We make small CNC machines and sell them through dealers to sign makers, joiners and relief carvers. These customers need a floor-standing CNC gantry router that takes a part sheet of wood, plastic or soft aluminium and runs most of a working day in a dusty indoor shop. The dealer installs it, rolls it into place on a flat floor and services it for years with hand tools. Wearing parts should therefore be stock items that can be greased or changed without stripping the machine.

Two things are already settled. The spindle is the one that our dealers stock: 80 mm body, 188 mm long, 1.5 kW, 24,000 rpm, 220 V, water-cooled, ER16. The separate floor cabinet also exists. It runs from 220 V single phase, has three stepper-motor outputs, four 24 V inputs and the stop button, and connects by plugs.

| Need | Target or limit |
|---|---|
| Travel: across, along, vertical | 900 x 1200 x 100 mm |
| Speed: across and along; vertical | 100 mm/s; 50 mm/s |
| Work that passes under the raised cutter, 30 mm of cutter showing | 90 mm thick |
| Work carried, spread over the table | 100 kg |
| Sideways cutting force | 200 N |
| Movement of the cutter under that force | 0.3 mm at most |
| Floor space, with everything that moves or hangs out | 1.8 x 1.9 m |
| Mass without cabinet | 500 kg at most |
| Crushing gaps | ISO 13854 |
| Volume | 300 a year |
| Works cost without cabinet and pump | 5,000 euros at most |

# The design

## What the cutter asks for

At 24,000 rpm, 1.5 kW is 0.6 N m (1,500 ÷ 2,513 rad/s), which on a 6 mm cutter is 200 N at the edge. The force target and the spindle therefore agree. The beam is loaded hardest with the head at its middle and the slide fully down, where the cutter tip is 229 mm below the beam's centre. The force then bends the beam and twists it with 46 N m.

## Moving the gantry, not the work

A moving table is simple to guide, but a 1,350 mm table that travels 1,200 mm sweeps 2,550 mm, and the floor allows 1,900. So the table stands still and the gantry moves.

A cast-iron bed would damp well. At 1.22 x 1.52 m, an average of only 40 mm of iron weighs about 530 kg, over the limit before anything stands on it. The base is welded from S235 tube with 5 mm walls, mostly 60 mm square, with 60 x 100 side beams that carry the rails on their outer faces.

Welding distorts, so the frame is stress relieved. One clamping on a gantry mill then cuts the rail grooves, the table strips and the seats of the long screw. Rail carriers bolted on and shimmed would need aligning on every machine.

## One screw for a wide gantry

Two outboard screws resist racking best. With three motor outputs they would need a belt between them, as well as a second screw, nut and bearing set. The cost limit decides for one central 25 x 10 ball screw under the table. A cross tie of 80 x 40 x 5 tube joins the uprights through an 80 mm gap in each side of the frame.

The tie bends about 0.05 mm under 200 N (1,270 mm span, 0.85 million mm⁴, simply supported). A cut 450 mm off centre puts 570 N sideways on each block (200 x 450 ÷ (2 x 79)). The size 20 blocks are rated at 17.8 kN.

## A beam that holds the cutter still

The beam is a 6063-T6 extrusion, 188 high and 64 deep, with closed chambers and a recess for the cross screw. It weighs about 20 kg; the same section in steel would weigh 58, all of it to be accelerated. Bending at mid-span is about 0.05 mm and twist adds an estimated 0.06 mm at the tip. With the tie, about 0.16 of the 0.3 mm is spent, and the rest is left for blocks, joints, head and cutter.

The uprights are 15 mm laser-cut steel plate. Each rests on its two blocks by dowels, which set the gantry's height, and dowels also locate the beam and the tie.

## Three drives on one pattern

Each stepper drives its screw directly through a jaw coupling. One milled 6061 bracket holds the motor and two angular contact bearings in line, and the far end of the screw floats.

| Axis | Screw | Speed | Holding torque | Thrust at speed |
|---|---|---|---|---|
| Along | 25 x 10 | 600 rpm | 4.5 N m | 850 N |
| Across | 20 x 5 | 1,200 rpm | 1.9 N m | 720 N |
| Vertical | 16 x 4 | 750 rpm | 1.9 N m | 900 N |

Thrust is torque x 2π x 0.9 ÷ lead, and I count on a third of it at speed. Along the bed, the cut takes 200 N. The gantry's estimated 92 kg must be accelerated, and so must the screw and rotor, which count as about 260 kg more (0.00066 kg m² x (2π ÷ 10 mm)²). At 1 m/s² that takes 350 N, so about two thirds of the thrust is used. On the cross axis the same sum is about 510 N of 720.

The cross screw is the one that could whip. With a 17 mm root and 1,190 mm between bearings its critical speed is about 2,270 rpm, against 1,200.

The vertical axis has no brake. The slide's 90 N puts at most 0.06 N m on the screw (90 N x 4 mm ÷ 2π), against an estimated 0.13 N m of detent, preload and seal drag. Wear lowers that drag, so it has to be measured on a run-in axis; if it falls short, the motor needs a brake.

## Table, chips and fingers

A solid 20 mm aluminium plate of 1,150 x 1,350 would weigh 84 kg and need fifteen slots milled. Fifteen hollow extruded planks, each with a T-slot, weigh about 34 kg. At 4,500 planks a year, their die is soon paid for. They screw through a folded deck pan onto milled strips on four bearers.

The pan's lips reach over the long rails, all but their outer 2.5 mm. Pleated curtains close the beam's front, and every rail hole is plugged.

The raised spindle hood stops 31 mm below the head's front plate: 25 mm for a finger, and the overrun into the stop. The head's side panels reach below the top of the lowered hood, so those edges never cross.

## Sheet metal without press tools

At 300 a year, dies for covers would not pay. Covers are 1.5 mm DC01, except for the beam's 1 mm aluminium cladding, and pans and brackets are 2 or 3 mm; all are laser cut, and most are folded. Where a shape cannot be folded from one blank, its ends are separate pieces welded at the corners. This asks for straight bends, and for 0.5 mm a side between a coated cover and the plate that it goes over.

## Hoses, cables and plugs

Three cable chains follow the axes. The long one has 24 links, 1,080 mm; at the rear end of travel it needs 632 between its ends and 438 for its bend. The hoses run without a joint from pump to spindle, outside the connector box.

The box's five sockets have 4, 5, 6, 7 and 8 pins, so a dealer cannot swap two plugs. The cabinet's protective earth is bolted to the frame, so it does not depend on these plugs.

## Putting it together and reaching it later

Skirts go on the empty frame first, then the long rails and blocks. The beam is built on the bench with its head and both uprights, and a hoist lowers this portal onto the blocks. The tie passes through the side gaps, the long drive slides in from the front, and deck, planks, cables and covers follow.

For service, a hatch under the three front planks opens onto the bolts of the long drive's bracket and nut. All three nuts have grease nipples; the long screw's is piped to the left upright.

## Check against the brief

- **Travel:** met, 900 x 1200 x 100. The last 20 mm at the front lie beyond the planks.
- **Speed:** met on calculated thrust.
- **Work thickness:** met. The raised tip is 100 mm above the planks and the lowest fixed part of the head 110. Fully down, the tip stops 0.5 mm above the planks, so through cuts need a waste board.
- **100 kg of work:** met. An inner bearer takes about 300 N and sinks 0.06 mm (1,400 mm span, 0.85 million mm⁴). The worst caster carries an estimated 170 kg, with the gantry at one end and the head to one side, and is rated at 250.
- **200 N:** met by thrust and guides.
- **0.3 mm:** missed with a 6 mm cutter by the sums so far, and to be tested; about 0.16 is calculated with the head at mid-beam. With the head at one side the gantry also racks on its single screw, which is not in that sum. Nor is the cutter, whose 30 mm of 6 mm steel bends 0.13 mm more (200 x 30³ ÷ (3 x 210,000 x 64)). That leaves 0.01 mm, which the weaker fluted part of the cutter uses up, so a thicker or shorter cutter, or a stiffer beam and tie, is needed, and racking, blocks and joints must be added to the sum.
- **Floor space:** about 1.59 x 1.69 m, with the hose coil and the chain's rear loop; the guard has still to be fitted into what is left.
- **Mass:** open; the estimate is 450 kg without the guard, and the first machine is to be weighed with it.
- **ISO 13854:** missed at the open side gaps and under the head, whose collet nut comes down to 30 mm above the planks. The tie stops 28 mm from the rear legs and its plates pass them at 25, which is room for a finger but not for a hand. Hands must stay out while it runs. The side gaps are the price of the single screw. So no machine goes to a dealer without an interlocked guard all round, not yet drawn, whose doors act on the cabinet's stop circuit, as all four inputs are taken, and are proved to stay locked until the axes and the spindle stand still. The floor limit leaves it about 0.1 m a side, too little for doors that swing out, and the mass limit about 50 kg; its height, mass and cost have to be worked out.
- **Volume:** met; only the extrusions need dies.
- **Cost:** not costed. The single long screw, the folded covers, the common drive pattern and the stock guides serve it. Parts, labour and guard have to be priced against the 5,000 euros before release.
- **Service:** greasing is met by nipples on every nut and guide block. The long screw comes out at the front, the way it went in. How the other two screws, the rails and the blocks come out without stripping the machine, and how long all of them last in dust, is still to be worked out.

Two more points stay open. The steppers run open loop, so an axis that stalls, or loses its current when a guard door is opened, loses its place until it is homed again. The cabinet must force that homing, and encoders are needed to notice a stall; whether it can do both has to be asked. The space between the beam's top and the curtains is open to fine dust, and needs a lip or brush that clears the blocks, not yet drawn.

design.py (build123d, millimetres) builds the pieces and their assembly, and ends with product, the parts list, where each made piece names the folder of its shop programs. Its other words: bodies: what moves as one, the first standing still; joins: how the copies of a body hold; joints: a tree, each at 0 in the pose drawn; loops: pins that close a linkage; couples: gears, screws, belts and cables; cables: drawn only; order: each copy with the way it comes from, and how far; show: about six seconds of the product at work; slings: cloth or cord fast to two bodies; carries: the load of its use; yearly: how many are made in a year; spec: the ratings, loads, sizes and flows of such a product; drives: what moves each axis; tools: tool points with their payload. Part 1 of 5:

FILE: design.py
"""Moving-gantry CNC router, 900 x 1200 x 100 of travel, with a 1.5 kW water-cooled spindle.

x runs along the beam, y from the rear face of the base to the front, z up from the floor.
Left is -x; the cable tray and the connector box are on the right.
"""

import math
from functools import cache
from types import SimpleNamespace as Sizes

from build123d import *


X, Y, Z = Vector(1, 0, 0), Vector(0, 1, 0), Vector(0, 0, 1)
BOTH = (-1, 1)

# ---------------------------------------------------------------- standard and catalogue sizes
PITCH = {3: 0.5, 4: 0.7, 5: 0.8, 6: 1, 8: 1.25}
CLEAR = {3: 3.4, 4: 4.5, 5: 5.5, 6: 6.6, 8: 9}
CAP_HEAD = {3: 5.5, 4: 7, 5: 8.5, 6: 10, 8: 13}  # ISO 4762
BUTTON_HEAD = {3: 5.7, 4: 7.6, 5: 9.5}  # ISO 7380
HEX_KEY = {3: 2.5, 4: 3, 5: 4, 6: 5, 8: 6}
DOWEL_D, DOWEL_L, DOWEL_PRESS, DOWEL_SLIP = 6, 24, 5.98, 6.02  # m6: pressed into the uprights, a slip fit in the beam and the tie
CLINCH = {4: (5.4, 7.9), 5: (6.4, 8.7)}  # self-clinching nuts: shank and body
STUD_D, STUD_L = 5, 15  # self-clinching studs
LEAD_IN = 0.5
THIN, SHEET, THICK = 1.5, 2, 3  # covers; panels and pans; brackets
SKIRT_BEND, END_COVER_BEND = 5, 3  # inside radii of the long show edges
SEAM_GAP = 0.1  # each side of a welded corner
COVER_GAP = 0.5  # each side, between a coated cover and the plate that it goes over; its screws draw the sheet in
SHOULDER, SEAT_PLAY = 2, 0.05  # the milled edges that locate a rail, and a seat's width over what lies in it
GREASE_M, GREASE_THREAD, GREASE_WAY = 6, 5.5, 2  # ports for DIN 71412 nipples and tube fittings, and their drillings

GUIDE_PITCH = 60
GUIDE_20 = Sizes(width=20, height=17.5, waist=14.6, m=5, hole=6, head=9.5, sink=8.5, plug=3, top=30, gap=4.6, block_w=44,
                 block_l=77.5, steel_l=50.5, along=36, across=32, deep=6, rail_g=2.21, block_g=300, kn=17.8)
GUIDE_15 = Sizes(width=15, height=15, waist=11, m=4, hole=4.5, head=7.5, sink=5.3, plug=1.1, top=28, gap=4.3, block_w=34,
                 block_l=61.4, steel_l=39.4, along=26, across=26, deep=5, rail_g=1.45, block_g=180, kn=11.4)
SEAL_T = 2.5
BLOCK_PORT = Sizes(m=4, deep=6.5, drop=7.5)  # in the end of a size 15 block, below its top

NEMA_34 = Sizes(name="stepper motor 86 x 80 with plug, NEMA 34, 4.5 N m, 4.2 A", side=86, length=80, pitch=69.6, hole=6.5,
                pilot=73, pilot_h=2, shaft=14, shaft_l=37, flat=11, cut=5, cut_l=25, front=9, rear=20, corner=6, head=7,
                wire=2, rotor=56, m=6, screw_l=20, grams=(375, 1277, 648))
NEMA_23 = Sizes(name="stepper motor 57 x 76 with plug, NEMA 23, 1.9 N m, 2.8 A", side=56.4, length=76, pitch=47.14, hole=5.1,
                pilot=38.1, pilot_h=1.6, shaft=8, shaft_l=21, flat=7.5, cut=8, cut_l=15, front=5, rear=14, corner=4, head=4.8,
                wire=1.5, rotor=32, m=5, screw_l=14, grams=(106, 645, 299))

# A drive is drawn along z from the screw's fixed shoulder: thread above, motor below, its seat toward -y.
# Its nut's grease port lies at port_angle: in the flange's face at port_r, or else in its rim.
Y_DRIVE = Sizes(d=25, lead=10, thread=1366, journal=20, journal_l=53, lock_thread=15, end=17, end_l=25, tail_l=16,
                groove=19, clip_t=1.2, nut=40, nut_l=85, flange=62, flange_t=12, flats=48, pcd=51, nut_m=6, nut_screw=25,
                fixed=("7004", 20, 42, 12), floating=("6004", 20, 42, 12), shim=30, spacer=(26, 15), lock=(32, 11), coupling=(40, 50), pinch=(5, 16),
                motor=NEMA_34, gap=3, leads=90, centre=42, top=43, width=90, wall=12, window=48, ledge=28, bolt_m=8,
                bolt_l=40, bolts=(-44, -88), cap=60, cap_pitch=46, cap_m=5, cap_l=14, housing=(90, 70, 26, 26), kn=29, grams=(5100, 572),
                port_angle=202.5, port_r=None)
X_DRIVE = Sizes(d=20, lead=5, thread=1185, journal=15, journal_l=40, lock_thread=12, end=12, end_l=20, tail_l=13,
                groove=14.3, clip_t=1, nut=36, nut_l=51, flange=58, flange_t=10, flats=44, pcd=47, nut_m=6, nut_screw=20,
                fixed=("7002", 15, 32, 9), floating=("6002", 15, 32, 9), shim=22, spacer=(20, 11), lock=(25, 8), coupling=(30, 40), pinch=(4, 10),
                motor=NEMA_23, gap=4, leads=-90, centre=32, top=29, width=60, wall=10, window=35, ledge=16, bolt_m=5,
                bolt_l=25, bolts=(-31, -56), cap=48, cap_pitch=35, cap_m=4, cap_l=12, housing=(64, 50, 24, 34), kn=15.2, grams=(2800, 338),
                port_angle=70, port_r=18.5)
Z_DRIVE = Sizes(d=16, lead=4, thread=204, journal=12, journal_l=36, lock_thread=14, end=10, end_l=15, tail_l=11,
                groove=9.6, clip_t=1, nut=28, nut_l=40, flange=48, flange_t=10, flats=40, pcd=38, nut_m=5, nut_screw=20,
                fixed=("7001", 12, 28, 8), floating=("6000", 10, 26, 8), shim=20, spacer=(17, 7), lock=(22, 8), coupling=(25, 30), pinch=(3, 10),
                motor=NEMA_23, gap=4, leads=90, centre=21, top=29, width=60, wall=10, window=31, ledge=16, bolt_m=5,
                bolt_l=25, bolts=(-31, -56), cap=41, cap_pitch=28, cap_m=4, cap_l=12, housing=(56, 40, 20, 21), kn=9.5, grams=(340, 190),
                port_angle=90, port_r=13.5)
NUT_ANGLES = (0, 45, 135, 180, 225, 315)
CAP_T, BEARING_SHOULDER, CORNER_R = 5, 5, 6.5
SHIM_T = 0.5  # under the fixed bearings; picked from 0.3 to 0.9 so that the cap nips their outer rings and leaves no end play
HOUSING_EDGE, HOUSING_END = 8, 11  # a nut housing's screws, from its sides and from its ends

# ---------------------------------------------------------------- base
FRAME_W, FRAME_L, FRAME_TOP = 1220, 1520, 608
TUBE, TUBE_WALL, TUBE_R = 60, 5, 6
SIDE_BEAM_H, END_BEAM_H = 100, 40
LEG_Z, LEG_CAP_T, LOW_Z, MID_Z = 48, 6, 104, 398
SIDE_X, LEG_X = FRAME_W / 2, (FRAME_W - TUBE) / 2
SPAN_X, SPAN_Y = FRAME_W - 2 * TUBE, FRAME_L - 2 * TUBE
END_YS = (TUBE / 2, FRAME_L - TUBE / 2)
MID_TOP, LEG_TOP, POST_TOP = MID_Z + TUBE / 2, FRAME_TOP - SIDE_BEAM_H, FRAME_TOP - END_BEAM_H
BEARER_W, BEARER_H, BEARER_XS = 40, 80, (-510, -170, 170, 510)
STRIP_W, STRIP_T = 25, 5  # on each bearer, faced after welding as the table's seat
END_GAP_X = BEARER_XS[2] - TUBE / 2  # the end beams stop at the posts, and leave the Y screw's seats open to the mill
VENT, DRIVER_HOLE = 7, 18
RISER_L, PAD_T, PAD_LIP = 170, 14, 6
PAD_Z = MID_TOP + END_BEAM_H + PAD_T
DRIVE_PAD, TAIL_PAD, TAIL_PAD_Y = (150, 129), (100, 60), 35
TAIL_T, TAIL_W, TAIL_Y = 20, 56, TUBE / 2
RAIL_PAD = (1480, 30, 5)
RAIL_PAD_Y, RAIL_STOP_Y = 750, 1470
Y_RAIL_L, Y_RAIL_Y, Y_RAIL_Z, Y_RAIL_HOLES = 1410, 738, 575, 23
CASTER_YS, CASTER_PLATE, CASTER_PITCH, CASTER_PLATE_T, CASTER_TOP_T = (142, 1378), 76, 58, 8, 4
CASTER_H = LOW_Z - TUBE / 2 - CASTER_PLATE_T
WHEEL_D, WHEEL_TRAIL, CASTER_SWIVEL, AXLE_D, FORK_W = 46, 52, 12, 8, 34
OPENING_H, OPENING_Z = MID_Z - LOW_Z - TUBE, (MID_Z + LOW_Z) / 2
PANEL_RECESS = 6
RATING, RATING_AT = (116, 70, 1), (486, 330)
FRONT_PANEL = Sizes(foot=6, knee=337, screw=351, top=365)  # forward of the frame; heights above the legs' ends
SKIRT_BEVEL, SKIRT_GAP = 30, 1.5
SKIRT_FLANGE, SKIRT_RETURN, SKIRT_SCREWS = 30, 26, (-500, 0, 500)
SKIRT_TAB = Sizes(width=30, height=28, hole=16)  # welded into the frame's opening
DECK_X, DECK_LIP_X, DECK_WALL, DECK_LIP = 600, 630, 27, 15
DECK_Z = FRAME_TOP + SHEET
HATCH, HATCH_Y = (160, 220), 1395  # under the three front planks, over the screws of the Y bracket, nut housing and switch
COVER_SCREWS, COVER_SCREW_Y = (-535, -180, 180, 535), 15
LIP_SCREWS, LIP_SCREW_Z = (-535, 0, 535), 417
REAR_COVER_X = 630
REAR_COVER = Sizes(lap=45, deep=-45, crease=-52, foot=-22, bottom=-179, lip=-201, ear=8, ear_z=-93)  # from the deck's rear edge
FRONT_COVER = Sizes(lap=-29.5, back=1, top=15, ridge=45, corner=70, face=90, brow=-12, chin=-135, apron=62, neck=-170,
                    bottom=-233, wide=640, narrow=612, ear=-25, ear_top=-9, ear_z=-102)  # from the deck's front edge
PLANK_L, PLANK_W, PLANK_H, PLANK_WALL, PLANK_FLOOR, PLANKS, FIRST_SLOT_Y = 1150, 90, 20, 3, 3.5, 15, 185
T_SLOT = Sizes(neck=10, lip=6.5, width=16, height=7, groove=11)  # for M8 DIN 508 nuts and DIN 787 bolts
SLOT_YS = [FIRST_SLOT_Y + PLANK_W * k for k in range(PLANKS)]
Y_TRAY = Sizes(z=122, width=112, lip=50, flange=36, length=1455, lip_l=1110, flange_l=1335, screws=(200, 480, 760, 1040, 1320), clips=1085)
FRAME_EARTH = Sizes(z=98, bond=1378, main=1425)  # on the tray tube, ahead of the tray's flange
BOX = Sizes(at=(695, 1330), width=100, length=240, height=66, flange=18, socket_z=33, entry_z=35,
            grommet=(4, 64), screws=(42, 200), screws_x=-5, lid_screws=(78, 200))
EARTH_BAR = Sizes(at=(-5, -66), length=54, width=12, t=6, ways=40, screws=14)  # in the box
BOARD = Sizes(width=40, length=80, t=1.6, holes=(32, 72), at=(-11, 0), standoff=8, plugs=(-24, -8, 8, 24), plug_x=-12, trunk_x=13)
SOCKETS = {"spindle": -32, "signal": 0, "Z motor": 32, "Y motor": 64, "X motor": 96}  # along the box
# Pins and amperes: no plug fits another's socket.
SOCKET_KINDS = {"Spindle": (4, 10), "X motor": (5, 7), "Y motor": (6, 7), "Z motor": (7, 5), "Signal": (8, 5)}
SOCKET_HOLE, SMALL_HOLE, GROMMET_HOLE, ENTRY_HOLE = 20.2, 12.2, 20, 40  # GX20; GX12 and M12 switches; grommets; M40 cable entry
STANDOFF_D = 4.2  # M3 clinch standoff

# ---------------------------------------------------------------- gantry, from the middle of the uprights at the beam's height
GANTRY_Y, BEAM_Z = 388, 859
Y_RANGE, X_RANGE, Z_RANGE = (-270, 930), (-50, 850), (-100, 0)
UPRIGHT_X = SIDE_X + RAIL_PAD[2] + GUIDE_20.top
UPRIGHT_W, UPRIGHT_T, UPRIGHT_FOOT, UPRIGHT_TOP, UPRIGHT_BEVEL = 160, 15, -417, 109, (20, 13)
Y_BLOCK_OFFSET, X_BLOCK_OFFSET = 39.5, 44  # the X blocks' screws come out on both sides of the Z rails
TIE_W, TIE_H, TIE_Z, TIE_PLATE, TIE_PAD = 80, 40, -391, (156, 52, 10), (100, 70, 10)  # the plates pass the legs at 25
TIE_V = 10  # the tube stands forward, and so stops 28 short of the rear legs, more than a finger
TIE_BOLTS, TIE_DOWELS = (130, 28), (-12, 32)
BEAM = Sizes(height=188, rear=-18, floor=8, land=44, recess=80, wall=8, seat=10)  # floor and land are milled seats
BEAM_FACE = BEAM.land + SHOULDER
BACK_HOLE = Sizes(d=4.5, count=18, h=57, pairs=((553, 53), (582, 66)), pitch=16)  # in the beam's back
BEAM_BOLTS = [(v, s * h) for v, h in ((-7, 83), (32, 51)) for s in BOTH]
BEAM_DOWELS = [(-5, s * 42) for s in BOTH]
X_RAIL_L, X_RAIL_H, X_RAIL_HOLES = 1260, 78, 21
X_SHOULDER, X_SEAT_L, X_STOP = 537, 100, (487, 46)
X_EARS = (108, 26)  # across the X nut housing's two ears, which meet the stops, and their depth
X_SCREW_V = BEAM.floor + X_DRIVE.centre
X_FLAG, X_FLAG_AT, X_FLAG_SCREWS = (32, 34), (-424, 1), ((-8, 9), (8, 9))
BEAM_COVER_T, BEAM_COVER_V = 1, 10
MOTOR_WINDOW, CABLE_NOTCH = (60, 76), (94, 36)
SPARE_HOLES = ((-37, 52), (-61, 52))  # in the right upright
X_TRAY = Sizes(rear=-88, floor=-87, lip=-37, wall=-11, screw_h=-22, screws=(-527, 0, 527), ties=(340, 545), tie_h=-45,
               seam=176, seam_w=2, seam_h=-43)
COVER = Sizes(half=UPRIGHT_W / 2 + COVER_GAP + THIN, flat=61, foot=100, foot_side=80, waist=48, head=70, head_side=57,
              hip=-239, waist_low=-195, waist_high=-144, chin=-129, top=UPRIGHT_TOP + THIN, eave=98, screws=(-319, 3))
Y_CHAIN_BRACKET = Sizes(reach=64, rear=-18, front=34, high=62, screw_h=-368, screws=(-7, 23))
GANTRY_EARTHS = ((32, -318), (-20, -200))  # on the right upright
Y_SWITCH = Sizes(x=62, y=1363, step=20, width=24, screws=(1410, 1435))
Y_GREASE = Sizes(h=-359, clips=(-250, -480))  # the Y nut's line runs along the tie and through the left upright

# ---------------------------------------------------------------- head, from the middle of the carriage's rear face
HEAD_X = -400
CARRIAGE = Sizes(width=145, t=25, foot=-104, top=175, groove=62, groove_top=110, groove_r=8.5, web=11)
Z_RAIL_L, Z_RAIL_X, Z_RAIL_H, Z_RAIL_HOLES, Z_BLOCKS = 260, 49, 31, 5, (36, 126)
Z_SHOULDER, Z_NUT_H = 99, 53
Z_STOP = (48, 9, 10)  # in the slide's pocket, where it meets the motor bracket
Z_SCREW_V = CARRIAGE.web + Z_DRIVE.centre
END_PLATE, END_PLATE_SCREW_X, END_BUFFER = (88, 52, 10), 37, (20, 42)  # its buffers meet the nut housing
SLIDE = Sizes(width=136, t=16, foot=-59, top=159, rear=CARRIAGE.t + GUIDE_15.top, pocket=9, pocket_h=87)
CLAMP = Sizes(bore=80, outer=100, height=56, h=-8, centre=49, body=84, foot=132, foot_t=12, lug=32, reach=66, slit=2,
              pinch=59, pinch_pitch=30, screws=(114, 34))
SPINDLE_V, SPINDLE_H = SLIDE.rear + SLIDE.t + CLAMP.centre, -59
SPINDLE = Sizes(length=188, nose=20, jacket=165, bore=64, ports=22, mouth=-34)
HEAD_COVER = Sizes(half=CARRIAGE.width / 2 + COVER_GAP + THIN, rear=-162, foot=104, box=159, knee=-102, ridge=-54, top=276, brow=46,
                   front=63, eave=253, screws=((-1, 114), (1, 114), (1, 140)), grommet=(-14, 200), socket=(-73, 166),
                   spares=((-40, 204), (-40, 240)))
HOOD = Sizes(half=SLIDE.width / 2 + COVER_GAP + THIN, rear=53, corner=143, front=186, nose=34, foot=-59, top=176, notch=33, screws=(-45, 58))
FINGER_GAP = 31  # over the raised hood: the 25 of ISO 13854, and the overrun into the stop
HEAD_FRONT = Sizes(foot=HOOD.top + FINGER_GAP, slot=60, slot_v=-45, tongue=11, flange=20, screws=(124, 22), screw_h=228)
HEAD_CHEEK = Sizes(root=28, tip=44, foot=68)  # the head's sides reach below the lowered hood's top, so their edges never cross
ARM = Sizes(half=72, rear=-160, high=204, mast=30, top=235, screws=(124, 24), screw_h=140, window=(56, 46), window_x=30,
            earth=(10, -38))
X_SWITCH, Z_SWITCH = (40, -81), (50, 186)
Z_FLAG = Sizes(x=(36, 67), face=44, top=187, screws=(43, 60))
Z_CHAIN_BRACKET = Sizes(half=28, foot=110, step=168, top=217, screw_h=140, screws=(-18, 18))
CUTTER_D, CUTTER_L, CUTTER_FLUTE, CUTTER_TIP = 6, 60, 22, -69.5  # at full stroke its tip is 0.5 above the planks

# ---------------------------------------------------------------- small bought parts
SWITCH_L, SWITCH_NUT, SWITCH_GAP = 56, 4, 2
PLUG_L, SPINDLE_PLUG_L, FITTING_L, SOCKET_BACK = 8, 38, 20, 8.5
EYE_T, LUG_T, LUG_L, LUG_H = 1.9, 0.8, 18, 2.8
SERRATED = {5: (5.3, 10, 0.6), 6: (6.4, 11, 0.7)}  # DIN 6798 A washers: bore, outside, thickness
BITE_T, MAIN_WASHER = SERRATED[5][2], (12, 6.4, 1.6)  # ISO 7089 M6
HOSE_CLIP, CABLE_CLIP, CLIP_T = Sizes(d=8, height=6.3, reach=12.5), Sizes(d=10, height=7.3, reach=13), 1.6  # P-clips
CURTAIN = Sizes(v=74, t=0.4, pleat=19, tab=11, pleats=60, stiffeners=10)
GREASE_CLIP, GREASE_FITTING_L = Sizes(d=4, height=4.3, reach=10.5), 16
# Grease nipples: thread and its length, across the body, the body's height; for elbows, the height and the reach of the head
NIPPLES = {"X grease nipple": (GREASE_M, GREASE_THREAD, 7, 20), "Y grease nipple": (GREASE_M, GREASE_THREAD, 9, 12.5, 8, 12),
           "Z grease nipple": (GREASE_M, GREASE_THREAD, 9, 16.5, 12, 70), "Z block nipple": (BLOCK_PORT.m, BLOCK_PORT.deep, 7, 12, 8, 21)}
BUFFERS = {"Rail stop": (20, 30, 6, 10), "Y buffer": (20, 20, 6, 10), "Z buffer": (15, 15, 4, 10)}  # diameter, height, thread, stud
STOP = (18, 6.2, 20)  # outside, bore, height; they work in pairs, one on each side of the X screw

# ---------------------------------------------------------------- cable chains, 25 x 38 inside
LINK = Sizes(pitch=45, height=38, width=56, inside=38, pin=16, cap=14, bar=6.5, foot=4, comb=1.5, heel=9.5, end=60, screw=45, screws=(-10, 10),
             teeth=(-13, 0, 13), neck=5, fold=48, slot=(6, 3), slots=(14, 18))
# At the rear end of travel the Y chain needs 632 between its ends and 438 for its bend, and has 1080.
Y_CHAIN_X, Y_CHAIN_FIXED, Y_CHAIN_V, Y_RISE_V = 690, 720, -30, 64
X_CHAIN_V, X_CHAIN_FIXED, X_CHAIN_X = -54, -46, -65
Z_CHAIN_FIXED, Z_CHAIN_H = 256, 239
# Each cable's diameter, and its lane in the chains: toward the inside of the bend, and across.
LANES = {"feed hose": (8, -6, -13), "spindle": (8, -6, 0), "return hose": (8, -6, 13), "earth": (4, 6, 15), "X motor": (6, 6, 9),
         "Z motor": (6, 6, 2), "X home": (4, 6, -4), "Z home": (4, 6, -9), "probe": (4, 6, -14)}
HOSES, ENTRY_DROP = ("feed hose", "return hose"), 3
FULL_BUNDLE, SPINDLE_BUNDLE = (9, 17.2), (4, 19.5)  # top and half width inside a tie
COIL = Sizes(radii=(94, 103), turns=3, pitch=8.5, ties=(110, 200, 290))  # the hoses' spare length


# ================================================================ places and features
def on(point, normal=Z, along=None):
    """A place at a point, with its z along the normal."""
    return Location(Plane(point, x_dir=along or (Y if abs(normal.X) > 0.9 else X), z_dir=normal))


def corners(a, b):
    return [(i * a / 2, j * b / 2) for i in BOTH for j in BOTH]


def within(frames, places):
    return [frame * place for frame in frames for place in places]


def slab(x0, x1, y0, y1, z0, z1, mode=Mode.ADD):
    with Locations(((x0 + x1) / 2, (y0 + y1) / 2, (z0 + z1) / 2)):
        Box(abs(x1 - x0), abs(y1 - y0), abs(z1 - z0), mode=mode)


def rod(d, z0, z1, mode=Mode.ADD, at=(Location(),)):
    with Locations(*[place * Pos(0, 0, (z0 + z1) / 2) for place in at]):
        Cylinder(d / 2, abs(z1 - z0), mode=mode)


def prism(shape, z0, z1, mode=Mode.ADD, at=(Location(),)):
    for place in at:
        extrude(place * Pos(0, 0, z0) * shape, amount=z1 - z0, dir=Plane(place).z_dir, mode=mode)


def hexagon(flats):
    with BuildSketch() as sketch:
        RegularPolygon(flats / 2, 6, major_radius=False)
    return sketch.sketch


def window(width, height, radius):
    with BuildSketch() as sketch:
        RectangleRounded(width, height, radius)
    return sketch.sketch


def drilled(places, d, depth):
    rod(d, -depth, 0, Mode.SUBTRACT, places)


def reamed(places, d, depth):
    """Blind dowel holes, which end in the drill's point."""
    drilled(places, d, depth)
    with Locations(*raised(places, -depth)):
        Cone(0, d / 2, 0.3 * d, align=(Align.CENTER, Align.CENTER, Align.MAX), mode=Mode.SUBTRACT)


def tapped(places, m, depth):
    """Blind threads, drilled three pitches deeper."""
    drilled(places, m, depth)
    drilled(places, round(m - PITCH[m], 1), depth + 3 * PITCH[m])


def counterbored(seats, m, grip, sink):
    """Clearance holes under the seats of socket screws, and room for the heads above them."""
    drilled(seats, CLEAR[m], grip)
    rod(CAP_HEAD[m] + 1, 0, sink, Mode.SUBTRACT, seats)


def seated(floors, length, width, depth):
    """Milled channels along x, whose sides locate a part of this width."""
    with Locations(*floors):
        Box(length, width + SEAT_PLAY, depth, align=(Align.CENTER, Align.CENTER, Align.MIN), mode=Mode.SUBTRACT)


def bored(place, d, depth):
    """An H7 seat with a lead-in."""
    drilled([place], d, depth)
    with Locations(place * Pos(0, 0, -LEAD_IN / 2)):
        Cone(d / 2, d / 2 + LEAD_IN, LEAD_IN, mode=Mode.SUBTRACT)


# ================================================================ sheet metal
def facet(out, *points):
    """One flat face of a sheet's show side, which looks roughly toward out."""
    points = [Vector(p) for p in points]
    normal = sum((a.cross(b) for a, b in zip(points, points[1:] + points[:1])), Vector()).normalized()
    if normal.dot(out) < 0:
        points, normal = points[::-1], -normal
    return Sizes(normal=normal, sides=list(zip(points, points[1:] + points[:1])))


def across_x(out, half, a, b):
    """A rectangular facet between two (y, z) points, half to each side."""
    return facet(out, (-half, *a), (half, *a), (half, *b), (-half, *b))


def across_y(out, y0, y1, a, b):
    """A rectangular facet between two (x, z) points, from y0 to y1."""
    return facet(out, (a[0], y0, a[1]), (a[0], y1, a[1]), (b[0], y1, b[1]), (b[0], y0, b[1]))


def shared(side, other):
    """The stretch of a side along which another side runs, or None."""
    way = (side[1] - side[0]).normalized()
    ends = sorted((p - side[0]).dot(way) for p in other)
    low, high = max(ends[0], 0), min(ends[1], (side[1] - side[0]).length)
    return (side[0] + way * low, side[0] + way * high) if high - low > 0.5 else None


def neighbour(skin, name, side):
    """The facet that meets this side, and the number of its own side there."""
    way = (side[1] - side[0]).normalized()
    for other, face in skin.items():
        for k, edge in enumerate(face.sides):
            if other != name and all((p - side[0]).cross(way).length < 0.01 for p in edge) and shared(side, edge):
                return other, k
    return None, None


def fold(skin, t, names=None, radius=None):
    """Adds a sheet behind the named facets of a skin. Each facet is a flange, bent at this radius, or t, from the
    first one before it that it meets; where facets meet otherwise, they stand corner to corner for welding."""
    names, radius = names or list(skin), radius or t
    meets = {n: [neighbour(skin, n, side) for side in skin[n].sides] for n in names}
    parent = {n: next(p for p in names[:i] if p in [m for m, _ in meets[n]]) for i, n in enumerate(names) if i}
    flats, solids = {}, []
    for name in names:
        normal, lines = skin[name].normal, []
        for (a, b), (other, _) in zip(skin[name].sides, meets[name]):
            way, back = (b - a).normalized(), 0
            if other:
                reach = t * math.tan(math.radians(normal.get_angle(skin[other].normal)) / 2)
                convex = normal.cross(skin[other].normal).dot(way) > 0
                bent = parent.get(name) == other or parent.get(other) == name
                back = reach * convex + (reach * radius / t if bent else SEAM_GAP)
            lines.append((a + normal.cross(way) * back, way))
        points = [p + u * ((q - p).cross(v).dot(normal) / u.cross(v).dot(normal)) for (p, u), (q, v) in zip(lines[-1:] + lines, lines)]
        flats[name] = list(zip(points, points[1:] + points[:1]))
        solids.append(Solid.extrude(Face(Wire.make_polygon(points)), -normal * t))
    for name, base in parent.items():
        k, j = next((k, j) for k, (other, j) in enumerate(meets[name]) if other == base)
        (a, b), normal = shared(flats[base][j], flats[name][k]), skin[base].normal
        turn = normal.cross(skin[name].normal)
        centre = a - normal * (radius + t) if turn.dot(b - a) > 0 else a + normal * radius
        edge = Face(Wire.make_polygon([a, b, b - normal * t, a - normal * t]))
        solids.append(Solid.revolve(edge, normal.get_angle(skin[name].normal), Axis(centre, turn)))
    add(solids[0].fuse(*solids[1:], tol=1e-4) if parent else solids[0])


# ================================================================ frames, and the hole patterns that pieces share
def rail_holes(count):
    return [GUIDE_PITCH * (k - (count - 1) / 2) for k in range(count)]


def motor_face(drive):
    return -(drive.journal_l + drive.end_l + drive.gap + drive.motor.shaft_l)


def bracket_bolts(drive, rise=0):
    x = (drive.width + drive.window) / 4
    return [on((s * x, rise - drive.centre, z), Y) for s in BOTH for z in drive.bolts]


def housing_bolts(drive, rise=0):
    width, length, _, above = drive.housing
    return [on((x, above + rise, length / 2 + z), Y) for x, z in corners(width - 2 * HOUSING_EDGE, length - 2 * HOUSING_END)]


def flange_bolts(drive, z=0):
    return [Rot(0, 0, a) * on((drive.pcd / 2, 0, z), -Z) for a in NUT_ANGLES]


def grease_port(drive):
    """In the face of a nut's flange, or in its rim."""
    out = X.rotate(Axis.Z, drive.port_angle)
    if drive.port_r:
        return on(out * drive.port_r - Z * drive.flange_t, -Z)
    return on(out * drive.flange / 2 - Z * drive.flange_t / 2, out, Z)


def cap_bolts(drive, z=0):
    return [Pos(x, y, z) for x, y in corners(drive.cap_pitch, drive.cap_pitch)]


def motor_bolts(motor, z):
    return [on((x, y, z), -Z) for x, y in corners(motor.pitch, motor.pitch)]


def tail_bolts(rise=0):
    return [on((s * (Y_DRIVE.width / 2 - HOUSING_EDGE), rise - Y_DRIVE.centre, 0), Y) for s in BOTH]


def block_bolts(guide, blocks, grip):
    return within(blocks, [Pos(x, y, guide.top + grip) for x, y in corners(guide.along, guide.across)])


def rail_bolts(rails, count, rise=0):
    return within(rails, [Pos(x, 0, rise) for x in rail_holes(count)])


def chain_bolts(end, way, rise=0):
    return [end * on((way * LINK.screw, rise - LINK.height / 2, w), Y) for w in LINK.screws]


def seen_from(frame, places):
    return [frame.inverse() * place for place in places]


def raised(places, rise):
    return [place * Pos(0, 0, rise) for place in places]


def behind(mouths, t):
    """Where holes come out of the far side of a wall."""
    return within(mouths, [Pos(0, 0, -t) * Rot(180, 0, 0)])


GANTRY = Pos(0, GANTRY_Y, BEAM_Z)
HEAD = GANTRY * Pos(HEAD_X, BEAM.land + GUIDE_20.top, 0)
UPRIGHTS = {s: GANTRY * Pos(s * UPRIGHT_X, 0, 0) for s in BOTH}
COVERS = [UPRIGHTS[-1] * Rot(0, 0, 180), UPRIGHTS[1]]
SPINDLE_AT = HEAD * Pos(0, SPINDLE_V, SPINDLE_H)
CLAMP_AT = HEAD * Pos(0, SPINDLE_V, CLAMP.h)
BOX_AT = Pos(*BOX.at, Y_TRAY.z)
Y_TRAY_AT = Pos(SIDE_X, 0, Y_TRAY.z)
TRAY_TUBE_AT = on((LEG_X, FRAME_L / 2, LOW_Z), Z, Y)
DRIVE_PAD_AT = Pos(0, FRAME_L - DRIVE_PAD[1] / 2, PAD_Z)
TAIL_PAD_AT = Pos(0, TAIL_PAD_Y, PAD_Z)
TIE_AT = GANTRY * Pos(0, TIE_V, TIE_Z)
TIE_PAD_AT = TIE_AT * Pos(0, 0, TIE_H / 2 + TIE_PAD[2])
COIL.at = on((738, 840, 200), Vector(0.62, -0.16, 0.77), Vector(0.77, 0, -0.62))
WHEEL_AT = on((0, WHEEL_TRAIL, WHEEL_D / 2 - CASTER_H), X)
Y_SWITCH_AT = Pos(Y_SWITCH.x, Y_SWITCH.y, PAD_Z + PAD_LIP)

Y_DRIVE.at = on((0, FRAME_L + motor_face(Y_DRIVE), PAD_Z + Y_DRIVE.centre), -Y, X)
X_DRIVE.at = GANTRY * on((X_SHOULDER, X_SCREW_V, 0), -X, Z)
Z_DRIVE.at = HEAD * on((0, Z_SCREW_V, Z_SHOULDER), -Z, -X)
Y_DRIVE.nut_at = Y_DRIVE.at * Pos(0, 0, Y_DRIVE.at.position.Y - TIE_AT.position.Y - Y_DRIVE.housing[1] / 2)
X_DRIVE.nut_at = X_DRIVE.at * Pos(0, 0, X_SHOULDER - HEAD_X - X_DRIVE.housing[1] / 2)
Z_DRIVE.nut_at = Z_DRIVE.at * Pos(0, 0, Z_SHOULDER - Z_NUT_H)
TAIL_AT = Y_DRIVE.at * Pos(0, 0, Y_DRIVE.at.position.Y - TAIL_Y)
DRIVES = {"Y": Y_DRIVE, "X": X_DRIVE, "Z": Z_DRIVE}

Y_RAILS = [on((s * (SIDE_X + RAIL_PAD[2]), Y_RAIL_Y, Y_RAIL_Z), X * s) for s in BOTH]
X_RAILS = [GANTRY * on((0, BEAM.land, s * X_RAIL_H), Y) for s in BOTH]
Z_RAILS = [HEAD * on((s * Z_RAIL_X, CARRIAGE.t, Z_RAIL_H), Y, Z) for s in BOTH]
Y_BLOCKS = within(Y_RAILS, [Pos(GANTRY_Y - Y_RAIL_Y + s * Y_BLOCK_OFFSET, 0, 0) * Rot(0, 0, 90 - 90 * s) for s in BOTH])
X_BLOCKS = within(X_RAILS, [Pos(HEAD_X + s * X_BLOCK_OFFSET, 0, 0) * Rot(0, 0, 90 - 90 * s) for s in BOTH])
Z_BLOCKS_AT = within(Z_RAILS, [Pos(h - Z_RAIL_H, 0, 0) * Rot(0, 0, 180) for h in Z_BLOCKS])
BLOCK_PORT_AT = on((GUIDE_15.block_l / 2, 0, GUIDE_15.top - BLOCK_PORT.drop), X)

# A chain starts along its frame's x, bends toward its y, and comes back a span away to end at x = reach.
HALF_LINK = LINK.height / 2
Y_CHAIN = Sizes(at=on((Y_CHAIN_X, Y_CHAIN_FIXED, Y_TRAY.z + HALF_LINK), -X, -Y), links=24, way=-1, flip=0, bodies=("base", "gantry"),
                span=BEAM_Z + UPRIGHT_FOOT - THICK - Y_TRAY.z - LINK.height, reach=Y_CHAIN_FIXED - GANTRY_Y - Y_CHAIN_V)
X_CHAIN = Sizes(at=GANTRY * on((X_CHAIN_FIXED, X_CHAIN_V, X_TRAY.floor + HALF_LINK), Y, -X), links=16, way=-1, flip=0,
                bodies=("gantry", "carriage"), span=HEAD_COVER.foot - X_TRAY.floor - LINK.height, reach=X_CHAIN_FIXED - HEAD_X - X_CHAIN_X)
Z_CHAIN = Sizes(at=HEAD * on((0, -THICK - HALF_LINK, Z_CHAIN_FIXED), -X, Z), links=8, way=1, flip=180, bodies=("carriage", "slide"),
                span=SPINDLE_V + THICK + HALF_LINK, reach=Z_CHAIN_H - Z_CHAIN_FIXED)
CHAINS = {"Y": Y_CHAIN, "X": X_CHAIN, "Z": Z_CHAIN}
for chain in CHAINS.values():
    chain.fixed = chain.at * Rot(chain.flip, 0, 0)
    chain.moving = chain.at * Pos(chain.reach, chain.span, 0) * Rot(0, 0, 180) * Rot(chain.flip, 0, 0)


def chain_links(chain, travel=0):
    """Pivot and heading of each link, as the chain rolls with its axis: straight, a half circle, and straight back."""
    radius, reach = chain.span / 2, chain.reach + chain.way * travel

    def point(run, straight):
        angle = min(max(run - straight, 0) / radius, math.pi)
        back = max(run - straight - math.pi * radius, 0)
        return min(run, straight) + radius * math.sin(angle) - back, radius * (1 - math.cos(angle))

    straight = (chain.links * LINK.pitch - math.pi * radius + reach) / 2
    for _ in range(6):
        run, pivots = 0, [(0, 0)]
        for _ in range(chain.links):
            for _ in range(6):
                run += LINK.pitch - math.dist(point(run, straight), pivots[-1])
            pivots.append(point(run, straight))
        straight += (reach - pivots[-1][0]) / 2
    return [(a, abs(math.degrees(math.atan2(b[1] - a[1], b[0] - a[0])))) for a, b in zip(pivots, pivots[1:])]


def chain_bends(chain, travel=0):
    headings = [0] + [heading for _, heading in chain_links(chain, travel)]
    return [b - a for a, b in zip(headings, headings[1:])]


# Mouths of screw holes, with z pointing out of the metal.
PLANK_HOLES = [Pos(x, y, FRAME_TOP) for y in SLOT_YS for x in BEARER_XS]
END_COVER_HOLES = [Pos(x, y, FRAME_TOP) for y in (COVER_SCREW_Y, FRAME_L - COVER_SCREW_Y) for x in COVER_SCREWS]
LIP_HOLES = [on((x, 0, LIP_SCREW_Z), -Y) for x in LIP_SCREWS]
APRON_HOLES = [on((x, FRONT_COVER.apron - THIN, FRONT_PANEL.screw), Y) for x in LIP_SCREWS]
SKIRT_HOLES = [on((x, s * (OPENING_H / 2 - SKIRT_TAB.hole), -SKIRT_FLANGE), -Z, X * s) for s in BOTH for x in SKIRT_SCREWS]
Y_TRAY_HOLES = [on((SIDE_X, y, LOW_Z), X) for y in Y_TRAY.screws]
BOX_HOLES = [Pos(BOX.screws_x + x, y, 0) for x, y in corners(*BOX.screws)]
HOSE_CLIP_HOLES = [on((Y_CHAIN_X - LANES[hose][2] - HOSE_CLIP.reach, Y_TRAY.clips, Y_TRAY.z), Z, -X) for hose in HOSES]
CABLE_CLIP_HOLES = [on((LIP_SCREWS[-1], FRAME_L - TUBE, z + LIP_SCREW_Z - MID_Z), -Y) for z in (LOW_Z, MID_Z)]
GREASE_CLIP_HOLES = [on((x, GREASE_CLIP.reach, TIE_H / 2), Z, Y) for x in Y_GREASE.clips]
Y_GREASE_HOLE = on((-UPRIGHT_T, TIE_V, Y_GREASE.h), -X, -Z)
# Earth points are masked from the coat, and have screws and serrated washers of their own; their x is the way the wire leaves.
BOX_EARTH_HOLES = [Pos(*EARTH_BAR.at) * Pos(s * EARTH_BAR.screws / 2, 0, 0) for s in BOTH]
EARTH_WAYS = [on((s * EARTH_BAR.ways / 2, 0, EARTH_BAR.t), Z, Y * s) for s in BOTH]
FRAME_EARTH_HOLE, MAIN_EARTH_HOLE = (on((SIDE_X, y, FRAME_EARTH.z), X, -Y) for y in (FRAME_EARTH.bond, FRAME_EARTH.main))
GANTRY_EARTH_HOLES = [on((UPRIGHT_T, *point), X, Z * s) for point, s in zip(GANTRY_EARTHS, BOTH)]
ARM_STUD_HOLES = [on((*ARM.earth, HEAD_COVER.foot), Z, -Y), *seen_from(HEAD, chain_bolts(Z_CHAIN.fixed, -1, -THICK))]
BOX_ENTRY = on((Y_CHAIN_X - BOX.at[0], -BOX.length / 2, BOX.entry_z), -Y)
LID_HOLES = [Pos(x, y, BOX.height) for x, y in corners(*BOX.lid_screws)]
BOARD_HOLES = [Pos(BOARD.at[0] + x, BOARD.at[1] + y, 0) for x, y in corners(*BOARD.holes)]
RATING_HOLES = [Pos(x, y, 0) for x, y in corners(RATING[0] - 12, RATING[1] - 12)]
CASTER_HOLES = [on((x, y, 0), -Z) for x, y in corners(CASTER_PITCH, CASTER_PITCH)]
Y_BUFFERS = [on((0, TAIL_PAD_Y + TAIL_PAD[1] / 2, PAD_Z - PAD_T / 2), Y), on((0, FRAME_L - DRIVE_PAD[1], PAD_Z - PAD_T / 2), -Y)]
X_STOPS = [on((i * X_STOP[0], BEAM_FACE, j * X_STOP[1]), Y) for i in BOTH for j in BOTH]
X_SEAT = on((X_SHOULDER - motor_face(X_DRIVE) / 2, BEAM.floor, 0), Y)
Z_BUFFERS = [Pos(s * END_BUFFER[0], END_BUFFER[1], CARRIAGE.foot) for s in BOTH]
Y_SWITCH_HOLES = [Pos(Y_SWITCH.x, y, PAD_Z + PAD_LIP) for y in Y_SWITCH.screws]
BACK_HOLES = [on((x, BEAM.rear, h), -Y) for x, h in [(x, BACK_HOLE.h) for x in rail_holes(BACK_HOLE.count)]
              + [(x + s * BACK_HOLE.pitch / 2, h) for x, h in BACK_HOLE.pairs for s in BOTH]]
X_FLAG_HOLES = [Pos(*X_FLAG_AT, BEAM.height / 2) * Pos(*screw) for screw in X_FLAG_SCREWS]
BEAM_COVER_HOLES = [Pos(x, BEAM_COVER_V, BEAM.height / 2) for x in COVER_SCREWS]
X_TRAY_HOLES = [on((x, BEAM.rear, X_TRAY.screw_h), -Y) for x in X_TRAY.screws]
TRAY_TIE_HOLES = [on((x, X_TRAY.rear, X_TRAY.tie_h), -Y) for x in X_TRAY.ties]
COVER_HOLES = [on((UPRIGHT_T / 2, s * UPRIGHT_W / 2, h), Y * s) for s in BOTH for h in COVER.screws] + [Pos(UPRIGHT_T / 2, 0, UPRIGHT_TOP)]
Y_CHAIN_BRACKET_HOLES = [on((UPRIGHT_T, v, Y_CHAIN_BRACKET.screw_h), X) for v in Y_CHAIN_BRACKET.screws]
ARM_HOLES = [on((x, 0, ARM.screw_h + h), -Y) for x, h in corners(*ARM.screws)]
HEAD_COVER_HOLES = [on((s * CARRIAGE.width / 2, CARRIAGE.t / 2, h), X * s) for s, h in HEAD_COVER.screws]
HEAD_SPARE_HOLES = [on((HEAD_COVER.half, *point), X) for point in HEAD_COVER.spares]  # a fixing for a mist nozzle
HEAD_FRONT_HOLES = [on((x, HEAD_COVER.front - THIN, HEAD_FRONT.screw_h + h), Y) for x, h in corners(*HEAD_FRONT.screws)]
END_PLATE_HOLES = [on((s * END_PLATE_SCREW_X, CARRIAGE.t / 2, CARRIAGE.foot), -Z) for s in BOTH]
HOOD_HOLES = [on((s * SLIDE.width / 2, SLIDE.rear + SLIDE.t / 2, h), X * s) for s in BOTH for h in HOOD.screws]
CLAMP_HOLES = [on((x, SLIDE.rear + SLIDE.t, CLAMP.h + h), Y) for x, h in corners(*CLAMP.screws)]
PINCH_SEATS = [on((CLAMP.lug / 2, CLAMP.pinch, s * CLAMP.pinch_pitch / 2), X) for s in BOTH]
Z_FLAG_HOLES = [Pos(x, SLIDE.rear + SLIDE.t / 2, SLIDE.top) for x in Z_FLAG.screws]
Z_CHAIN_BRACKET_HOLES = [on((x, SLIDE.rear + SLIDE.t, Z_CHAIN_BRACKET.screw_h), Y) for x in Z_CHAIN_BRACKET.screws]
WEB_GRIP, PLATE_GRIP, SLIDE_GRIP = 5, 15, 11.5  # metal left under sunk screw heads
X_WEB_SEATS = [p for p in block_bolts(GUIDE_20, X_BLOCKS, WEB_GRIP) if abs(p.position.X - HEAD_X) < CARRIAGE.groove / 2]
X_PLATE_SEATS = [p for p in block_bolts(GUIDE_20, X_BLOCKS, PLATE_GRIP) if abs(p.position.X - HEAD_X) > CARRIAGE.groove / 2]
SLOPE = Vector(0, HEAD_COVER.ridge - HEAD_COVER.knee, HEAD_COVER.top - HEAD_COVER.box)
HEAD_GROMMETS = [on((-HEAD_COVER.half, *HEAD_COVER.grommet), -X),
                 on(Vector(20, HEAD_COVER.knee, HEAD_COVER.box) + SLOPE * 0.55, X.cross(SLOPE).normalized())]
PROBE_SOCKET = on((-HEAD_COVER.half, *HEAD_COVER.socket), -X)


def on_upright(side, points, depth=UPRIGHT_T):
    return [on((side * depth, v, h), X * side) for v, h in points]


def on_box(*sockets):
    return [on((BOX.width / 2, SOCKETS[name], BOX.socket_z), X) for name in sockets]


GANTRY_BOLTS = BEAM_BOLTS + [(v, TIE_Z + h) for v, h in corners(*TIE_BOLTS)]
# An upright hangs by these on the ground sides of its blocks, which sets the gantry's height
REST_DOWELS = [(s * Y_BLOCK_OFFSET, Y_RAIL_Z - BEAM_Z + (GUIDE_20.block_w + DOWEL_D) / 2) for s in BOTH]
GANTRY_DOWELS = BEAM_DOWELS + REST_DOWELS + [(v, TIE_Z) for v in TIE_DOWELS]


# ================================================================ base weldment
def tube(length, width=TUBE, height=TUBE):
    """A length of box section along x."""
    with BuildPart() as bar:
        with BuildSketch(Plane.YZ):
            RectangleRounded(width, height, TUBE_R)
            RectangleRounded(width - 2 * TUBE_WALL, height - 2 * TUBE_WALL, TUBE_R - TUBE_WALL, mode=Mode.SUBTRACT)
        extrude(amount=length / 2, both=True)
    return bar.part


def make_leg():
    return tube(LEG_TOP - LEG_Z - LEG_CAP_T)


def make_leg_cap():
    with BuildPart() as cap:
        prism(window(TUBE, TUBE, TUBE_R), 0, LEG_CAP_T)
        drilled([Pos(0, 0, LEG_CAP_T)], VENT, LEG_CAP_T)
    return cap.part


def make_side_tube():
    with BuildPart() as bar:
        add(tube(SPAN_Y))
        drilled([Pos(SKIRT_SCREWS[-1] / 2, 0, TUBE / 2)], VENT, TUBE_WALL)
    return bar.part


def make_tray_tube():
    """The lower right side tube also carries the chain tray and the frame's earth screws."""
    with BuildPart() as bar:
        add(tube(SPAN_Y))
        drilled(seen_from(TRAY_TUBE_AT, Y_TRAY_HOLES + [FRAME_EARTH_HOLE]), 5, TUBE_WALL)  # M5
        drilled(seen_from(TRAY_TUBE_AT, [MAIN_EARTH_HOLE]), 6, TUBE_WALL)  # M6
    return bar.part


def make_end_tube():
    """Its M5 holes take the rear cover's lip; on the other three they face inward, vent the tube and take cable clips."""
    with BuildPart() as bar:
        add(tube(SPAN_X))
        drilled(seen_from(Pos(0, END_YS[0], MID_Z), LIP_HOLES), 5, TUBE_WALL)
    return bar.part


def make_side_beam(side):
    with BuildPart() as beam:
        add(tube(FRAME_L, TUBE, SIDE_BEAM_H))
        height = Y_RAIL_Z - FRAME_TOP + SIDE_BEAM_H / 2
        for m, ys in ((5, [Y_RAIL_Y + y for y in rail_holes(Y_RAIL_HOLES)]), (6, [RAIL_STOP_Y])):
            drilled([on((y - FRAME_L / 2, -side * TUBE / 2, height), Y * -side) for y in ys], m, TUBE_WALL)
    return beam.part


def make_rail_pad():
    length, width, t = RAIL_PAD
    with BuildPart() as pad:
        slab(-length / 2, length / 2, -width / 2, width / 2, -t, SHOULDER)
        seated([Location()], length, GUIDE_20.width, SHOULDER)
        drilled([Pos(Y_RAIL_Y - RAIL_PAD_Y + x, 0, 0) for x in rail_holes(Y_RAIL_HOLES)], 5, t)  # M5
        drilled([Pos(RAIL_STOP_Y - RAIL_PAD_Y, 0, 0)], 6, t)  # M6
    return pad.part


def make_end_beam(side):
    """From a side beam to the nearer post."""
    with BuildPart() as beam:
        with Locations((side * (SPAN_X / 2 + END_GAP_X) / 2, 0, 0)):
            add(tube(SPAN_X / 2 - END_GAP_X, TUBE, END_BEAM_H))
        drilled([Pos(x, COVER_SCREW_Y - TUBE / 2, END_BEAM_H / 2) for x in COVER_SCREWS if x * side > 0], 5, TUBE_WALL)  # M5
    return beam.part


def make_post():
    with BuildPart() as post:
        add(tube(POST_TOP - MID_TOP))
        drilled([Pos(0, 0, TUBE / 2)], VENT, TUBE_WALL)
    return post.part


def make_bearer():
    with BuildPart() as bearer:
        add(tube(SPAN_Y, BEARER_W, BEARER_H))
        drilled([Pos(y - FRAME_L / 2, 0, BEARER_H / 2) for y in SLOT_YS], 5, TUBE_WALL)  # M5
    return bearer.part


def make_table_strip():
    with BuildPart() as strip:
        Box(SPAN_Y, STRIP_W, STRIP_T, align=(Align.CENTER, Align.CENTER, Align.MAX))
        drilled([Pos(y - FRAME_L / 2, 0, 0) for y in SLOT_YS], 5, STRIP_T)  # M5
    return strip.part


def make_riser():
    return tube(RISER_L, TUBE, END_BEAM_H)


def screw_pad(width, length):
    """Its channel puts a bearing of the Y screw in line with the rails."""
    slab(-width / 2, width / 2, -length / 2, length / 2, -PAD_T, PAD_LIP)
    seated([Rot(0, 0, 90)], length, Y_DRIVE.width, PAD_LIP)


def make_drive_pad():
    with BuildPart() as pad:
        screw_pad(*DRIVE_PAD)
        drilled(seen_from(DRIVE_PAD_AT, within([Y_DRIVE.at], bracket_bolts(Y_DRIVE))), 8, PAD_T)  # M8
        drilled(seen_from(DRIVE_PAD_AT, Y_SWITCH_HOLES), 5, PAD_T + PAD_LIP)  # M5
        tapped(seen_from(DRIVE_PAD_AT, Y_BUFFERS[1:]), 6, 12)
    return pad.part


def make_tail_pad():
    with BuildPart() as pad:
        screw_pad(*TAIL_PAD)
        drilled(seen_from(TAIL_PAD_AT, within([TAIL_AT], tail_bolts())), 8, PAD_T)  # M8
        tapped(seen_from(TAIL_PAD_AT, Y_BUFFERS[:1]), 6, 12)
    return pad.part


def make_caster_plate():
    with BuildPart() as plate:
        prism(window(CASTER_PLATE, CASTER_PLATE, 6), 0, CASTER_PLATE_T)
        drilled(CASTER_HOLES, 6, CASTER_PLATE_T)  # M6
    return plate.part


def make_skirt_tab():
    c = SKIRT_TAB
    with BuildPart() as tab:
        slab(-c.width / 2, c.width / 2, -c.hole, c.height - c.hole, 0, THICK)
        fillet(tab.edges().filter_by(Axis.Z).group_by(Axis.Y)[-1], 5)
        drilled([Pos(0, 0, THICK)], CLEAR[6], THICK)  # oversize, to centre the skirt in its opening
    return tab.part


def make_rear_panel():
    with BuildPart() as panel:
        Box(SPAN_X, OPENING_H, SHEET, align=(Align.CENTER, Align.CENTER, Align.MAX))
        drilled(within([Pos(RATING_AT[0], RATING_AT[1] - OPENING_Z, 0)], RATING_HOLES), 3.1, SHEET)
    return panel.part


def make_rating_plate():
    with BuildPart() as plate:
        prism(window(RATING[0], RATING[1], 2), -RATING[2], 0)
        drilled(RATING_HOLES, 3.1, RATING[2])
    return plate.part


def front_panel_skin():
    """It leans out to the front cover's apron, and folds back to the frame behind it"""
    c, half, out = FRONT_PANEL, SIDE_X - TUBE_R, FRONT_COVER.apron - THIN
    line = [(c.foot, 0), (out, c.knee), (out, c.top), (0, c.top)]
    skin = {name: across_x(Y + Z, half, a, b) for name, a, b in zip(("panel", "lip", "shelf"), line, line[1:])}
    for s in BOTH:
        skin["gusset", s] = facet(X * s, *[(s * half, *p) for p in line + [(0, 0)]])
    return skin


def make_front_panel():
    with BuildPart() as panel:
        fold(front_panel_skin(), SHEET, ["panel", "lip", "shelf"])
        drilled(APRON_HOLES, CLINCH[5][0], SHEET)
    return panel.part


def make_front_gusset():
    with BuildPart() as gusset:
        fold(front_panel_skin(), SHEET, [("gusset", 1)])
    return gusset.part

# ================================================================ deck, table and base covers
def make_deck():
    """The pan under the table; its lips keep chips and water off the rails."""
    skin = {"floor": across_y(Z, 0, FRAME_L, (-DECK_X, SHEET), (DECK_X, SHEET))}
    for s in BOTH:
        skin["wall", s] = across_y(X * -s, 0, FRAME_L, (s * DECK_X, SHEET), (s * DECK_X, DECK_WALL))
        skin["top", s] = across_y(Z, 0, FRAME_L, (s * DECK_X, DECK_WALL), (s * DECK_LIP_X, DECK_WALL))
        skin["lip", s] = across_y(X * s, 0, FRAME_L, (s * DECK_LIP_X, DECK_WALL), (s * DECK_LIP_X, DECK_WALL - DECK_LIP))
    with BuildPart() as deck:
        fold(skin, SHEET)
        drilled(raised(PLANK_HOLES + END_COVER_HOLES, SHEET - FRAME_TOP), CLEAR[6], SHEET)
        prism(window(*HATCH, 10), 0, SHEET, Mode.SUBTRACT, [Pos(0, HATCH_Y, 0)])
        drilled([Pos(bolt.position.X, TAIL_Y, SHEET) for bolt in tail_bolts()], DRIVER_HOLE, SHEET)  # under the rear cover's lap
    return deck.part


def plank_section():
    """Two chambers, and a T-slot with a groove under it for the plank's own screw heads."""
    c, roof = T_SLOT, PLANK_H - T_SLOT.lip
    steps = ((c.groove, PLANK_FLOOR, roof - c.height), (c.width, roof - c.height, roof), (c.neck, roof, PLANK_H))
    slot = [(width / 2, z) for width, *heights in steps for z in heights]
    chamber = (PLANK_W - c.width) / 2 - 2 * PLANK_WALL
    with BuildSketch() as section:
        Rectangle(PLANK_W - 0.2, PLANK_H, align=(Align.CENTER, Align.MIN))
        Polygon(*slot, *[(-y, z) for y, z in slot[::-1]], align=None, mode=Mode.SUBTRACT)
        with Locations(*[(s * (PLANK_W / 2 - PLANK_WALL - chamber / 2), PLANK_H / 2) for s in BOTH]):
            RectangleRounded(chamber, PLANK_H - 2 * PLANK_WALL, 1.5, mode=Mode.SUBTRACT)
    return section.sketch


def make_plank():
    with BuildPart() as plank:
        extrude(Plane.YZ * plank_section(), amount=PLANK_L / 2, both=True)
        drilled([Pos(x, 0, PLANK_FLOOR) for x in BEARER_XS], CLEAR[5], PLANK_FLOOR)
    return plank.part


def skirt_skin():
    a, b, e = SPAN_Y / 2 - SKIRT_GAP, OPENING_H / 2 - SKIRT_GAP, SKIRT_BEVEL
    skin = {"face": across_x(Z, a - e, (e - b, e), (b - e, e))}
    for s in BOTH:
        skin["end", s] = facet(Z, (s * a, -b, 0), (s * a, b, 0), (s * (a - e), b - e, e), (s * (a - e), e - b, e))
        skin["bevel", s] = facet(Z, (-a, s * b, 0), (a, s * b, 0), (a - e, s * (b - e), e), (e - a, s * (b - e), e))
        skin["flange", s] = across_x(Y * s, a - e, (s * b, 0), (s * b, -SKIRT_FLANGE))
        skin["return", s] = across_x(-Z, a - e, (s * b, -SKIRT_FLANGE), (s * (b - SKIRT_RETURN), -SKIRT_FLANGE))
    return skin


def make_skirt():
    with BuildPart() as skirt:
        fold(skirt_skin(), THIN, ["face", *[(name, s) for s in BOTH for name in ("bevel", "flange", "return")]], SKIRT_BEND)
        drilled(SKIRT_HOLES, CLINCH[5][0], THIN)
    return skirt.part


def make_skirt_end():
    with BuildPart() as end:
        fold(skirt_skin(), THIN, [("end", 1)])
    return end.part


def rear_cover_skin():
    c, half, lap = REAR_COVER, REAR_COVER_X, DECK_X - 2 * SHEET
    rim = [(half, c.deep), (half, -0.5), (lap, -0.5), (lap, c.lap)]
    skin = {
        "top": facet(Z, *[(x, y, THIN) for x, y in rim], *[(-x, y, THIN) for x, y in rim[::-1]]),
        "face": across_x(-Y, half, (c.deep, THIN), (c.deep, c.crease)),
        "slope": across_x(-Y, half, (c.deep, c.crease), (c.foot, c.bottom)),
        "bottom": across_x(-Z, half, (c.foot, c.bottom), (-THIN, c.bottom)),
        "lip": across_x(-Y, SIDE_X, (-THIN, c.bottom), (-THIN, c.lip)),
    }
    end = [(c.ear, THIN), (c.deep, THIN), (c.deep, c.crease), (c.foot, c.bottom), (0, c.bottom), (0, c.ear_z), (c.ear, c.ear_z)]
    for s in BOTH:
        skin["end", s] = facet(X * s, *[(s * half, *p) for p in end])
    return skin


def make_rear_cover():
    with BuildPart() as cover:
        fold(rear_cover_skin(), THIN, ["slope", "face", "top", "bottom", "lip"], END_COVER_BEND)
        drilled([Pos(x, COVER_SCREW_Y, THIN) for x in COVER_SCREWS], CLEAR[5], THIN)
        drilled(seen_from(Pos(0, 0, DECK_Z), raised(LIP_HOLES, THIN)), CLEAR[5], THIN)
    return cover.part


def make_rear_cover_end():
    with BuildPart() as end:
        fold(rear_cover_skin(), THIN, [("end", 1)])
    return end.part
